**Background**

Laboratories that coat wafers and small optics by thermal evaporation need a compact, electrically heated crucible source. The user clamps it between the coater's two current posts, loads a metal or organic charge, pumps down and raises the current slowly. Vapour leaves upwards. Between runs the user refills the crucible or changes it for another material.

**Goals**

- Bring a charge to 1,500 °C on no more than 370 W.
- Hold 1.4 cm³ of charge, up to 27 g of gold, filling the crucible to 75% at most.
- Let the crucible lift out upwards with tweezers while the heater stays clamped.
- Keep the outer body isolated from both conductors: at least 1 megohm cold.
- Weigh no more than 75 g empty.

**Constraints**

- Volume: 1,000 a year.
- The post clamps are cooled, fixed and face each other on one horizontal line. Each grips the outer 17 mm of a straight, bare, 2 mm round conductor. The conductor tips are 84 mm apart. There is no other mount.
- The supply gives up to 6 V at the clamps and limits the current to 80 A.
- Apart from the conductors and their insulation, the source fits a 40 mm circle. It reaches at most 10 mm above the clamp line, where the shutter swings, and 24 mm below it.
- It works at 1e-5 mbar or lower, with no trapped volumes and no zinc, paint, grease, plastic or other material that gives off gas.
- It is heated from room temperature for every run and cooled below 200 °C before air is let in.

The maker is a small vacuum-equipment firm with machining, sheet-metal, welding and assembly shops. It can call on outside suppliers for castings, mouldings, technical ceramics, glass, refractory metals, wire forming, grinding and coatings.

---

**What the clamps and the supply demand**

The source hangs from two 2 mm conductors and has nothing else to stand on. It weighs 63 g, of which the heating wire is 23 g. With 27 g of gold, the wire carries 63 − 23 + 27 = 67 g, or 0.66 N. The load is small. Heat, growth and handling settle most sizes.

**1. Hang the body below the clamp line.** The leads leave the sides near the top, so the centre of mass lies below them and the can hangs plumb. Leads from the floor would put the whole 28.5 mm body above the clamp line, where only 10 mm is free.

**2. Enclose the heater.** A bare coil round a cup is simpler. At 1,800 °C its outside, 19.5 mm across and 18.3 mm high, would radiate about 1,120 mm² × 1.05 W/mm² × 0.3 = 350 W. The mouth adds up to 53 W, which breaks the 370 W limit. So the coil stands in a ceramic liner, inside a foil and a metal can.

**Getting 1,500 °C from 6 V**

**3. Crucible: 11 mm bore, 22.5 mm deep.** It holds 2.1 cm³, so 1.4 cm³ fills 66%. An 8 mm bore would have to be 37 mm deep, more than the whole height allowed. A 14 mm bore would raise the radiation from the mouth from 53 to 86 W at 1,500 °C. The material is alumina: quartz glass creeps at this temperature, and graphite would put carbon into many metals. The wall is 1.25 mm and the floor 1.5 mm.

**4. One tungsten wire from clamp to clamp.** The 2 mm wire is about 380 mm long. At full heat it has 5.5e-7 Ω·m × 0.38 m / 3.14e-6 m² = 66 mΩ, so 71 A needs 4.7 V and gives about 335 W. A 1 mm helix of the same length, joined to 2 mm leads, would have about 0.22 Ω and need 8.6 V for the same power, besides two hot joints.

The helix has 5.27 turns at 3.1 mm pitch, which leaves 1.1 mm between turns. Its 15.5 mm bore stands 1 mm off the crucible. The return leg runs 1 mm outside the turns.

**5. One foil between liner and can.** Take emissivities of 0.8 for boron nitride and 0.25 for tantalum, and the liner at an estimated 1,400 °C. A black body of that heat, with the area of the can's wall, emits 444 kW/m² × 2,860 mm² = 1,270 W. The radiation resistances add up to 15.25 with the foil and 8.25 without it, so the wall loses 83 W or 154 W. The extra 71 W would take the estimated 320 W past the limit. A second foil lies under the floor.

**Closing a ceramic box round rigid leads**

**6. Split the box on the lead axis.** A coil with straight leads 84 mm over the tips can't enter a cup with closed side holes. The liner and the top plate therefore meet at the leads, and each has half of a round seat for the two insulating sleeves. A 30.9 mm spigot on the plate enters a 31 mm socket in the liner.

**7. Captive alumina sleeves.** Each sleeve is 4.5 mm across and passes a 5 mm port in the can. Its 3.6 mm neck lies in a 3.7 mm seat, between a head and a shoulder. The plate's skirt rests on the necks, so the weight goes to the leads in compression: 0.66 N / (2 × 3.6 × 2 mm²) = 0.05 MPa. The neck can rock a little, so a push on a lead doesn't pry the seat.

**8. Folded tabs hold the stack.** Screws don't fit: an M1.6 clearance hole of 1.8 mm would leave 0.1 mm on each side in the 2 mm liner wall. Cement could give off gas. Instead the can has 32 tabs at each end, which reach 1.6 mm over the 34.2 mm rims. They are folded 11.5° past square, so their tips bear.

**9. Boron nitride for liner and plate.** An alumina stack 25.9 mm high would grow about 25.9 × 8.5e-6 × 1,380 = 0.30 mm, against 0.16 mm for the can, and bend the tabs open. Boron nitride grows an estimated 0.03 to 0.14 mm.

**10. Tantalum can, 0.2 mm thick.** Folding at 0.3 mm inside radius stretches the outer skin by 0.2 / 0.8 = 25%, which ductile tantalum can take. A 0.5 mm can would add about 14 g in its wall alone and bring the heater to 77 g, over the limit.

**Keeping the coil off the crucible**

**11. Centre the crucible as it lands.** The crucible hangs by a 19.5 mm flange. Its 13.5 mm body has 0.5 mm a side in the plate's 14.5 mm hole, which makes lifting easy. A taper to 14.3 mm under the flange then centres it to about 0.18 mm a side, measured just below the hole's 0.4 mm chamfer.

**12. Stop the can turning on its leads.** The lowest turn lies in a 20 mm well in the liner's floor, and the foot of the return leg in a 2.5 mm slot. Both stand 0.25 mm off the wire and stop the can rolling or sliding before the coil reaches the crucible.

**How 1,000 a year are made**

- **Crucible:** pressed isostatically, turned before firing, fired. The lip, flange seat and taper are ground, since firing shrinkage scatters. It asks for an even wall and rounded corners.
- **Sleeves:** dry-pressed and fired, with the neck ground.
- **Liner and top plate:** turned dry from boron nitride bar, each with its fits in one chucking; seats and slot are milled.
- **Coil:** wound and bent hot, because tungsten cracks cold. The tightest bends have an inside radius of 2 mm, one wire diameter.
- **Can:** a laser-cut strip, rolled and spot-welded at a lap. Dies would not pay at this number.
- **Wall foil:** 0.1 mm tantalum, laser-cut, rolled and butt-welded.
- **Floor foil:** a 0.1 mm molybdenum disc, laser-cut. It is neither folded nor welded, so it needs no ductile metal.
- **Bought in:** wire, foil, bar and fired alumina. There are no screws or other standard parts.

**Order of assembly**

1. Clean and bake all pieces. Open the flap over each port of the can; a slit from port to top edge frees it.
2. Lower the coil in from above, its leads passing the open flaps.
3. Slide a sleeve along each lead, head first, until its neck is inside the can.
4. Put the wall foil round the liner and push both up from below, then add the floor foil.
5. Fit the top plate, close the flaps and fold both rows of tabs.
6. Bake, then measure resistance and isolation.
7. Drop in the crucible.

**Check against the brief**

| Target | Verdict |
|---|---|
| 1,500 °C on 370 W | to be tested; estimate 320 W |
| 6 V, 80 A | to be tested; worked out as 4.7 V, 71 A |
| 1.4 cm³ at 75% full or less | met, 66% |
| Crucible lifts out upwards | met; it is held by gravity alone |
| 1 megohm, body to leads | to be tested; only ceramic touches the wire inside the can |
| 75 g empty | met, 63 g |
| Clamp fit | met: 2 mm wire, 84 mm over the tips, at least 18 mm bare at each end with the play taken up |
| 40 mm circle | met, 35.8 mm over the flared ports |
| 10 mm above, 24 mm below | met, about 8 mm and 21 mm with the play and roll taken up |
| Vacuum at 1e-5 mbar | to be tested; only bare metal and ceramic, vented through a 2 mm hole in the floor |
| Repeated heating | to be tested |
| 1,000 a year | to be tested; the processes are chosen for this number |

Trade-offs I accept:

- The lip stands above the coil and runs at an estimated 1,080 °C, so some vapour condenses there.
- The crucible's wall runs hotter than the melt, at an estimated 1,560 °C at 335 W.
- With all play and growth against it, the 1 mm gap between coil and crucible may shrink to about 0.1 mm. This needs a hot test.
- The tabs ease off when hot; the spigot keeps the plate located until they bear again.
- Cold, the wire has only 6.6 mΩ, so the heater depends on the supply's current limit.
- Tungsten is brittle after heating. The clamps must not bend the leads, and must let the can hang free of its stops.
- A failed coil means a new heater.

design.py (build123d, millimetres) builds the pieces and their assembly, and ends with product, the parts list, where each made piece names the folder of its shop programs. Its other words: bodies: what moves as one, the first standing still; joins: how the copies of a body hold; joints: a tree, each at 0 in the pose drawn; loose: taken away before the rest moves; stops: copies that meet at the end of a range; order: each copy with the way it comes from, and how far; show: about six seconds of the product at work; stands: false if it is held, hung or bolted down; mounted: what a wall, door or bench holds; set: formed after fitting; part_of: the larger machine; carries: the load of its use; yearly: how many are made in a year; spec: the ratings, loads, sizes and flows of such a product.

FILE: design.py
"""Shielded crucible heater for vacuum evaporation: 4.7 V, 71 A, crucible to 1500 C."""
from math import acos, asin, cos, degrees, isclose, radians, tan

from build123d import *


# Shield
SHIELD_D, SHIELD_H, SHIELD_T = 35, 27, 0.2
TABS, TAB_W, TAB_REACH, TAB_CORNER = 32, 2.3, 2, 0.5
FOLD_R = 0.3  # the lower row of tabs is like the upper one
FLARE_D, FLARE_H, FLARE_ANGLE = 10, 0.4, 30
PORT_D, SLIT_W = 5, 0.15  # diameter of the ports round the sleeves and width of the slits
LAP_AT, LAP_ANGLE, RAMP_ANGLE = 86, 15, 3  # spot-welded lap at the back
# Coil; the bare leads are the faces that the coater's post clamps take
WIRE_D, LEAD_SPAN, LEAD_Z, LEAD_EDGE = 2, 84, 20.5, 0.2
COIL_BORE, COIL_PITCH, FULL_TURNS, LEG_GAP, WIRE_BEND_R = 15.5, 3.1, 5, 1, 3
# Sleeves
SLEEVE_D, SLEEVE_OUT, SLEEVE_EDGE = 4.5, 5.5, 0.3
SLEEVE_BORE, SLEEVE_L, MOUTH_D, MOUTH_ANGLE = 2.2, 9.5, 3.4, 60  # bore and inner end
HEAD_L, NECK_D, NECK_L, NECK_R = 0.7, 3.6, 2.4, 0.15
# Crucible
FLANGE_D, FLANGE_T, CUP_BORE, FLANGE_EDGE = 19.5, 2, 11, 0.2
CUP_D, CUP_H, CUP_FLOOR = 13.5, 24, 1.5
CUP_FOOT_R, CUP_FLOOR_R, CUP_NECK_R, TAPER_D, TAPER_H = 2.5, 1.5, 0.4, 14.3, 2
# Liner and top plate, which meet on the axis of the leads
RIM_D, RIM_T, RIM_EDGE, LEDGE_D, ENTRY_H = 34.2, 1.5, 0.2, 34, 0.5
LAND_D, LAND_H = 33.5, 1  # centres the wall foil
LINER_D, LINER_BORE, SPIGOT_D, SPIGOT_H, FIT_PLAY = 33, 29, 30.9, 1, 0.1
PLATE_T, PLATE_HOLE, HOLE_EDGE = 2, 14.5, 0.4
FLOOR_T, RELIEF_D, RELIEF_H, VENT_D = 1.5, 30, 0.5, 2
WELL_H, FOOT_PLAY = 4, 0.5  # seat of the coil's foot
# Radiation foils
FOIL_T, FOIL_PLAY, FOIL_NOTCH_W = 0.1, 0.3, 5.5

SHIELD_R = SHIELD_D / 2
FOLD_H = FOLD_R + SHIELD_T
FOLD_ANGLE = 90 + degrees(asin(FOLD_R / (TAB_REACH - FOLD_H)))
TAB_ANGLE = 360 / TABS
TOP_Z = SHIELD_H - FOLD_H
LINER_Z = FOLD_H + FOIL_T
LINER_H, SKIRT_H = LEAD_Z - LINER_Z, TOP_Z - LEAD_Z
RIM_STEPS = [(RIM_D, RIM_T - ENTRY_H), (LEDGE_D, RIM_T), (LAND_D, RIM_T), (LAND_D, RIM_T + LAND_H),
             (LINER_D, RIM_T + LAND_H + ENTRY_H)]
SEAT_D, SOCKET_D, SOCKET_H = NECK_D + FIT_PLAY, SPIGOT_D + FIT_PLAY, SPIGOT_H + FIT_PLAY
WELL_D, WELL_Z, FOOT_SLOT_W = COIL_BORE + 2 * WIRE_D + FOOT_PLAY, RELIEF_H + FLOOR_T, WIRE_D + FOOT_PLAY
FOIL_D, FOIL_Z = LAND_D + FIT_PLAY, LINER_Z + RIM_T
FOIL_H, NOTCH_Z = TOP_Z - RIM_T - FOIL_Z - FOIL_PLAY, LEAD_Z - FOIL_Z
COIL_R = (COIL_BORE + WIRE_D) / 2
LEG_X = COIL_R + WIRE_D + LEG_GAP
RUN_OUT = degrees(acos(COIL_R / LEG_X))  # each end leaves the helix on a tangent, this far round from its lead
COIL_TURNS = FULL_TURNS + (90 - RUN_OUT) / 180
COIL_H = COIL_PITCH * COIL_TURNS
SLEEVE_X = SHIELD_R + SLEEVE_OUT - SLEEVE_L
ON_BASE = (Align.CENTER, Align.CENTER, Align.MIN)


def polar(radius, angle):
    return Vector(radius, 0).rotate(Axis.Z, angle)


def folded_tab():
    """One tab of the lower row, on +x. It is folded past square, so that its tip bears on the stack."""
    with BuildPart() as tab:
        with BuildSketch(Plane.XZ):
            with BuildLine():
                fold = CenterArc((SHIELD_R - FOLD_H, FOLD_H), FOLD_R, 0, -FOLD_ANGLE)
                Line(fold @ 1, fold @ 1 + (fold % 1) * TAB_REACH)
                offset(amount=SHIELD_T, side=Side.LEFT)
            make_face()
        revolve(axis=Axis.Z)
        with BuildSketch(), Locations((SHIELD_R, 0)):
            RectangleRounded(2 * TAB_REACH, TAB_W, TAB_CORNER)
        extrude(amount=SHIELD_H, mode=Mode.INTERSECT)
    return tab.part


def port_cones(depth):
    """The cones to which the two ports are flared, so deep under their outer skin."""
    slope = tan(radians(FLARE_ANGLE))
    base = SHIELD_R + FLARE_H - (FLARE_D - PORT_D) / 2 * slope - depth / cos(radians(FLARE_ANGLE))
    with BuildPart() as cones:
        with Locations((0, 0, LEAD_Z)), PolarLocations(base, 2), Locations(Rot(Y=90)):
            Cone(FLARE_D / 2, 0, FLARE_D / 2 * slope, align=ON_BASE)
        Cylinder(SHIELD_R - SHIELD_T / 2 - depth, SHIELD_H, align=ON_BASE, mode=Mode.SUBTRACT)
    return cones.part


def make_shield(tab=None, flared=True):
    """Tantalum can, whose two rows of tabs clamp the top plate on the liner.
    A slit frees a flap over each port; it stands open while the coil goes in."""
    tab = tab or folded_tab()
    outer_cones, inner_cones = port_cones(0), port_cones(SHIELD_T)
    with BuildPart() as shield:
        with BuildSketch(Location((0, 0, FOLD_H), LAP_AT)):
            with BuildLine():
                skin = CenterArc((0, 0), SHIELD_R, LAP_ANGLE, 360 - LAP_ANGLE - RAMP_ANGLE)
                lap = CenterArc((0, 0), SHIELD_R + SHIELD_T, 0, LAP_ANGLE)
                Line(skin @ 1, lap @ 0)
                Line(lap @ 1, skin @ 0)
            make_face()
            with BuildLine():
                bore = CenterArc((0, 0), SHIELD_R - SHIELD_T, 0, 360 - RAMP_ANGLE)
                Polyline(bore @ 1, (SHIELD_R, 0), bore @ 0)
            make_face(mode=Mode.SUBTRACT)
        extrude(amount=TOP_Z - FOLD_H)
        if flared:
            add(outer_cones)
            add(inner_cones, mode=Mode.SUBTRACT)
        with PolarLocations(0, TABS), Locations(Pos(), Pos(Z=SHIELD_H) * Rot(X=180)):
            add(tab)
        with Locations((0, 0, LEAD_Z)):
            Cylinder(PORT_D / 2, LEAD_SPAN, rotation=(0, 90, 0), mode=Mode.SUBTRACT)
            with PolarLocations(SHIELD_R, 2, TAB_ANGLE / 2):
                Box(TAB_REACH, SLIT_W, SHIELD_H, align=ON_BASE, mode=Mode.SUBTRACT)
    return shield.part


def make_coil():
    """One tungsten wire from clamp to clamp (6.6 milliohms cold, 66 hot): lead, side leg, helix, lead."""
    helix = Pos(Z=-COIL_H) * Rot(Z=180 + RUN_OUT) * Helix(COIL_PITCH, COIL_H, COIL_R)
    left = [(-LEAD_SPAN / 2, 0), (-LEG_X, 0), (-LEG_X, 0, -COIL_H), helix @ 0]
    right = [(LEAD_SPAN / 2, 0), (LEG_X, 0), helix @ 1]
    with BuildPart() as coil:
        with BuildSketch(Plane(helix @ 0, z_dir=polar(1, RUN_OUT - 90))):
            Circle(WIRE_D / 2)
        sweep(path=helix, is_frenet=True)
        for corners in (left, right):
            with BuildLine():
                FilletPolyline(corners, radius=WIRE_BEND_R)
            with BuildSketch(Plane(corners[0], z_dir=(1, 0, 0))):
                Circle(WIRE_D / 2)
            sweep()
        chamfer(coil.faces().filter_by(GeomType.PLANE).edges(), LEAD_EDGE)
    return coil.part


def make_sleeve(necked=True):
    """Alumina tube that keeps a lead off the shield. Its neck is captive between liner and top plate,
    and can rock there, so that a lead doesn't pry the seat. The mouth at z = 0 clears the wire's bend."""
    with BuildPart() as sleeve:
        Cylinder(SLEEVE_D / 2, SLEEVE_L, align=ON_BASE)
        chamfer(sleeve.edges().filter_by(GeomType.CIRCLE), SLEEVE_EDGE)
        with Locations(Rot(X=180)):
            CounterSinkHole(SLEEVE_BORE / 2, MOUTH_D / 2, counter_sink_angle=MOUTH_ANGLE)
        if necked:
            with BuildSketch(Plane.XZ), Locations((NECK_D / 2, HEAD_L)):
                RectangleRounded(SLEEVE_D, NECK_L, NECK_R, align=Align.MIN)
            revolve(axis=Axis.Z, mode=Mode.SUBTRACT)
    return sleeve.part


def make_crucible(stock=0):
    """Cup of 2 cm3 that hangs by its flange, whose seat is z = 0. The taper under it centres the cup
    as it lands. Stock is left for grinding."""
    with BuildPart() as crucible:
        with Locations((0, 0, -stock)):
            Cylinder(FLANGE_D / 2, FLANGE_T + 2 * stock, align=ON_BASE)
        chamfer(crucible.edges().filter_by(GeomType.CIRCLE), FLANGE_EDGE + stock)
        with Locations((0, 0, -TAPER_H - stock)):
            Cone(CUP_D / 2, TAPER_D / 2 + stock, TAPER_H, align=ON_BASE)
        with Locations((0, 0, FLANGE_T - CUP_H)):
            Cylinder(CUP_D / 2, CUP_H - FLANGE_T, align=ON_BASE)
            with Locations((0, 0, CUP_FLOOR)):
                Cylinder(CUP_BORE / 2, CUP_H, align=ON_BASE, mode=Mode.SUBTRACT)
        foot, floor, _, seat = crucible.edges().filter_by(GeomType.CIRCLE).group_by(Axis.Z)[:4]
        fillet(foot, CUP_FOOT_R)
        fillet(floor, CUP_FLOOR_R)
        fillet(seat.sort_by(SortBy.RADIUS)[0], CUP_NECK_R)
    return crucible.part


def circles(shape, d):
    """Its round edges of that diameter, lowest first."""
    return shape.edges().filter_by(GeomType.CIRCLE).filter_by(lambda e: isclose(e.radius, d / 2)).sort_by(Axis.Z)


def rimmed_blank(height):
    """Outside of liner and top plate, from the outer face at z = 0: rim and land, each with a lead-in, and wall."""
    with BuildPart() as blank:
        with BuildSketch(Plane.XZ):
            Polygon((0, 0), (RIM_D / 2, 0), *[(d / 2, z) for d, z in RIM_STEPS], (LINER_D / 2, height), (0, height),
                    align=None)
        revolve(axis=Axis.Z)
        chamfer([circles(blank, RIM_D)[0], circles(blank, LINER_D)[-1]], RIM_EDGE)
    return blank.part


def half_seats(height):
    """The groove across the open end that takes the necks of both sleeves."""
    with BuildPart() as groove:
        with BuildSketch(Plane.YZ):
            SlotCenterPoint((0, height + SPIGOT_H), (0, height), SEAT_D)
        extrude(amount=LINER_D, both=True)
    return groove.part


def make_liner():
    """Boron nitride cup; it grows less than the can, so heat doesn't open the tabs.
    The well in its floor takes the coil's lowest turn, and the slot the foot of the side leg:
    they stop the can rolling or sliding on the leads while the crucible is still clear of the coil."""
    blank, seats = rimmed_blank(LINER_H), half_seats(LINER_H)
    with BuildPart() as liner:
        add(blank)
        with Locations((0, 0, LINER_H)):
            CounterBoreHole(LINER_BORE / 2, SOCKET_D / 2, SOCKET_H, LINER_H - WELL_Z - WELL_H)
            Hole(WELL_D / 2, LINER_H - WELL_Z)
        with Locations(Rot(X=180)):
            CounterBoreHole(VENT_D / 2, RELIEF_D / 2, RELIEF_H)
        chamfer([circles(liner, d)[-1] for d in (SOCKET_D, WELL_D)], RIM_EDGE)
        leg, helix = polar(LEG_X, 180), polar(COIL_R, 180 + RUN_OUT)
        with BuildSketch(Plane.XY.offset(WELL_Z)):
            SlotCenterPoint((leg + helix) / 2, leg, FOOT_SLOT_W)
            SlotCenterPoint(leg / 2, leg, FOOT_SLOT_W)  # leaves no feather edge between slot and well
        extrude(amount=WELL_H, mode=Mode.SUBTRACT)
        add(seats, mode=Mode.SUBTRACT)
    return liner.part


def make_top_plate():
    """Boron nitride lid that centres the crucible. Its skirt rides on the sleeves and carries the heater."""
    blank, seats = rimmed_blank(SKIRT_H), half_seats(SKIRT_H)
    with BuildPart() as plate:
        add(blank)
        Cylinder(SPIGOT_D / 2, SKIRT_H + SPIGOT_H, align=ON_BASE)
        with Locations((0, 0, PLATE_T)):
            Cylinder(LINER_BORE / 2, SKIRT_H, align=ON_BASE, mode=Mode.SUBTRACT)
        with Locations(Rot(X=180)):
            CounterSinkHole(PLATE_HOLE / 2, PLATE_HOLE / 2 + HOLE_EDGE, counter_sink_angle=90)
        chamfer([circles(plate, d)[-1] for d in (SPIGOT_D, PLATE_HOLE)], RIM_EDGE)
        add(seats, mode=Mode.SUBTRACT)
    return plate.part


def make_wall_foil():
    """Radiation shield, laser-welded into a tube. A land at each end keeps it off liner and can."""
    with BuildPart() as foil:
        Cylinder(FOIL_D / 2 + FOIL_T, FOIL_H, align=ON_BASE)
        Hole(FOIL_D / 2)
        with BuildSketch(Plane.YZ):
            SlotCenterPoint((0, FOIL_H), (0, NOTCH_Z), FOIL_NOTCH_W)
        extrude(amount=FOIL_D, both=True, mode=Mode.SUBTRACT)
    return foil.part


def make_floor_foil():
    """Radiation shield that spans the relief under the liner. The heater is pumped out through its hole."""
    with BuildPart() as foil:
        Cylinder(RIM_D / 2, FOIL_T, align=ON_BASE)
        Hole(VENT_D / 2)
    return foil.part


if __name__ == "__main__":
    sleeve = make_sleeve()
    assembly = Compound(children=[
        Location() * make_shield(),  # Shield-1
        Location((0, 0, FOLD_H)) * make_floor_foil(),  # Floor foil-1
        Location((0, 0, LINER_Z)) * make_liner(),  # Liner-1
        Location((0, 0, FOIL_Z)) * make_wall_foil(),  # Wall foil-1
        Location((0, 0, LEAD_Z)) * make_coil(),  # Coil-1
        *[Location((s * SLEEVE_X, 0, LEAD_Z), (0, s * 90, 0)) * sleeve for s in (-1, 1)],  # Sleeve
        Location((0, 0, TOP_Z), (180, 0, 0)) * make_top_plate(),  # Top plate-1
        Location((0, 0, TOP_Z)) * make_crucible(),  # Crucible-1
    ])

UP, DOWN = [0, 0, 1], [0, 0, -1]
product = {
    "name": "Shielded ceramic crucible heater",
    "yearly": 1000,
    "part_of": "vacuum evaporation coater",
    "pieces": {
        "Shield": {"folder": "shield", "material": "tantalum", "finish": "tantalum", "set": True},
        "Floor foil": {"folder": "floor_foil", "material": "molybdenum", "finish": "molybdenum"},
        "Wall foil": {"folder": "wall_foil", "material": "tantalum", "finish": "tantalum"},
        "Coil": {"folder": "coil", "material": "tungsten", "finish": "tungsten"},
        "Top plate": {"folder": "top_plate", "material": "ceramic BN", "finish": "white ceramic"},
        "Liner": {"folder": "liner", "material": "ceramic BN", "finish": "white ceramic"},
        "Sleeve": {"folder": "sleeve", "material": "ceramic Al2O3", "finish": "#d8d3c6 ceramic"},
        "Crucible": {"folder": "crucible", "material": "ceramic Al2O3", "finish": "#b8a590 ceramic"},
    },
    "bodies": {"heater": ["Shield-1"], "crucible": ["Crucible-1"]},
    "joins": [
        ["Shield-1", "Top plate-1", "stake"], ["Shield-1", "Floor foil-1", "stake"],
    ],
    "joints": [{"name": "refill", "type": "slide", "on": "heater", "moves": "crucible",
                "at": [0, 0, TOP_Z], "axis": UP, "range": [0, CUP_H], "loose": True}],
    "stops": [{"joint": "refill", "at": 0, "between": ["Crucible-1", "Top plate-1"]}],
    "order": [
        {"put": ["Shield-1"]},
        {"put": ["Coil-1"], "from": UP, "travel": 30},
        {"put": ["Sleeve-1"], "from": [-1, 0, 0], "travel": 30},
        {"put": ["Sleeve-2"], "from": [1, 0, 0], "travel": 30},
        {"group": "lining", "steps": [{"put": ["Liner-1"]}, {"put": ["Wall foil-1"], "from": UP, "travel": 25}]},
        {"put": ["@lining"], "from": DOWN, "travel": 55},
        {"put": ["Floor foil-1"], "from": DOWN, "travel": 65},
        {"put": ["Top plate-1"], "from": UP, "travel": 40},
        {"put": ["Crucible-1"], "from": UP, "travel": 70},
    ],
    "show": [{"move": {"refill": CUP_H}, "seconds": 2}, {"move": {"refill": 0}, "seconds": 2},
             {"light": True, "seconds": 2}],
    "stands": False, "mounted": ["Coil-1"],  # in use it hangs by its two leads
    "carries": [{"on": ["Crucible-1"], "newtons": 0.3}],  # three quarters full of gold
    "spec": {
        "size": [LEAD_SPAN, SHIELD_D + SHIELD_T, TOP_Z + FLANGE_T], "grams": 63,
        # the coater's supply limits the current and cuts out on loss of vacuum;
        # the melt reaches 1500 C at about 320 W, with the helix at 1800 C;
        "volts": 4.7, "watts": 335, "hot": {"Coil-1": 1900, "Crucible-1": 1500}, "range_c": [20, 1500],
        # every piece stands inside the vacuum; the can is vented and bears no pressure
        "mbar": 1e-5, "vacuum": ["Shield-1", "Floor foil-1", "Wall foil-1", "Liner-1", "Coil-1", "Sleeve-1", "Sleeve-2",
                                 "Top plate-1", "Crucible-1"],
        "mates": [["Coil-1", "bare lead 2 x 19", [s * LEAD_SPAN / 2, 0, LEAD_Z], [s, 0, 0]] for s in (-1, 1)],
    },
}
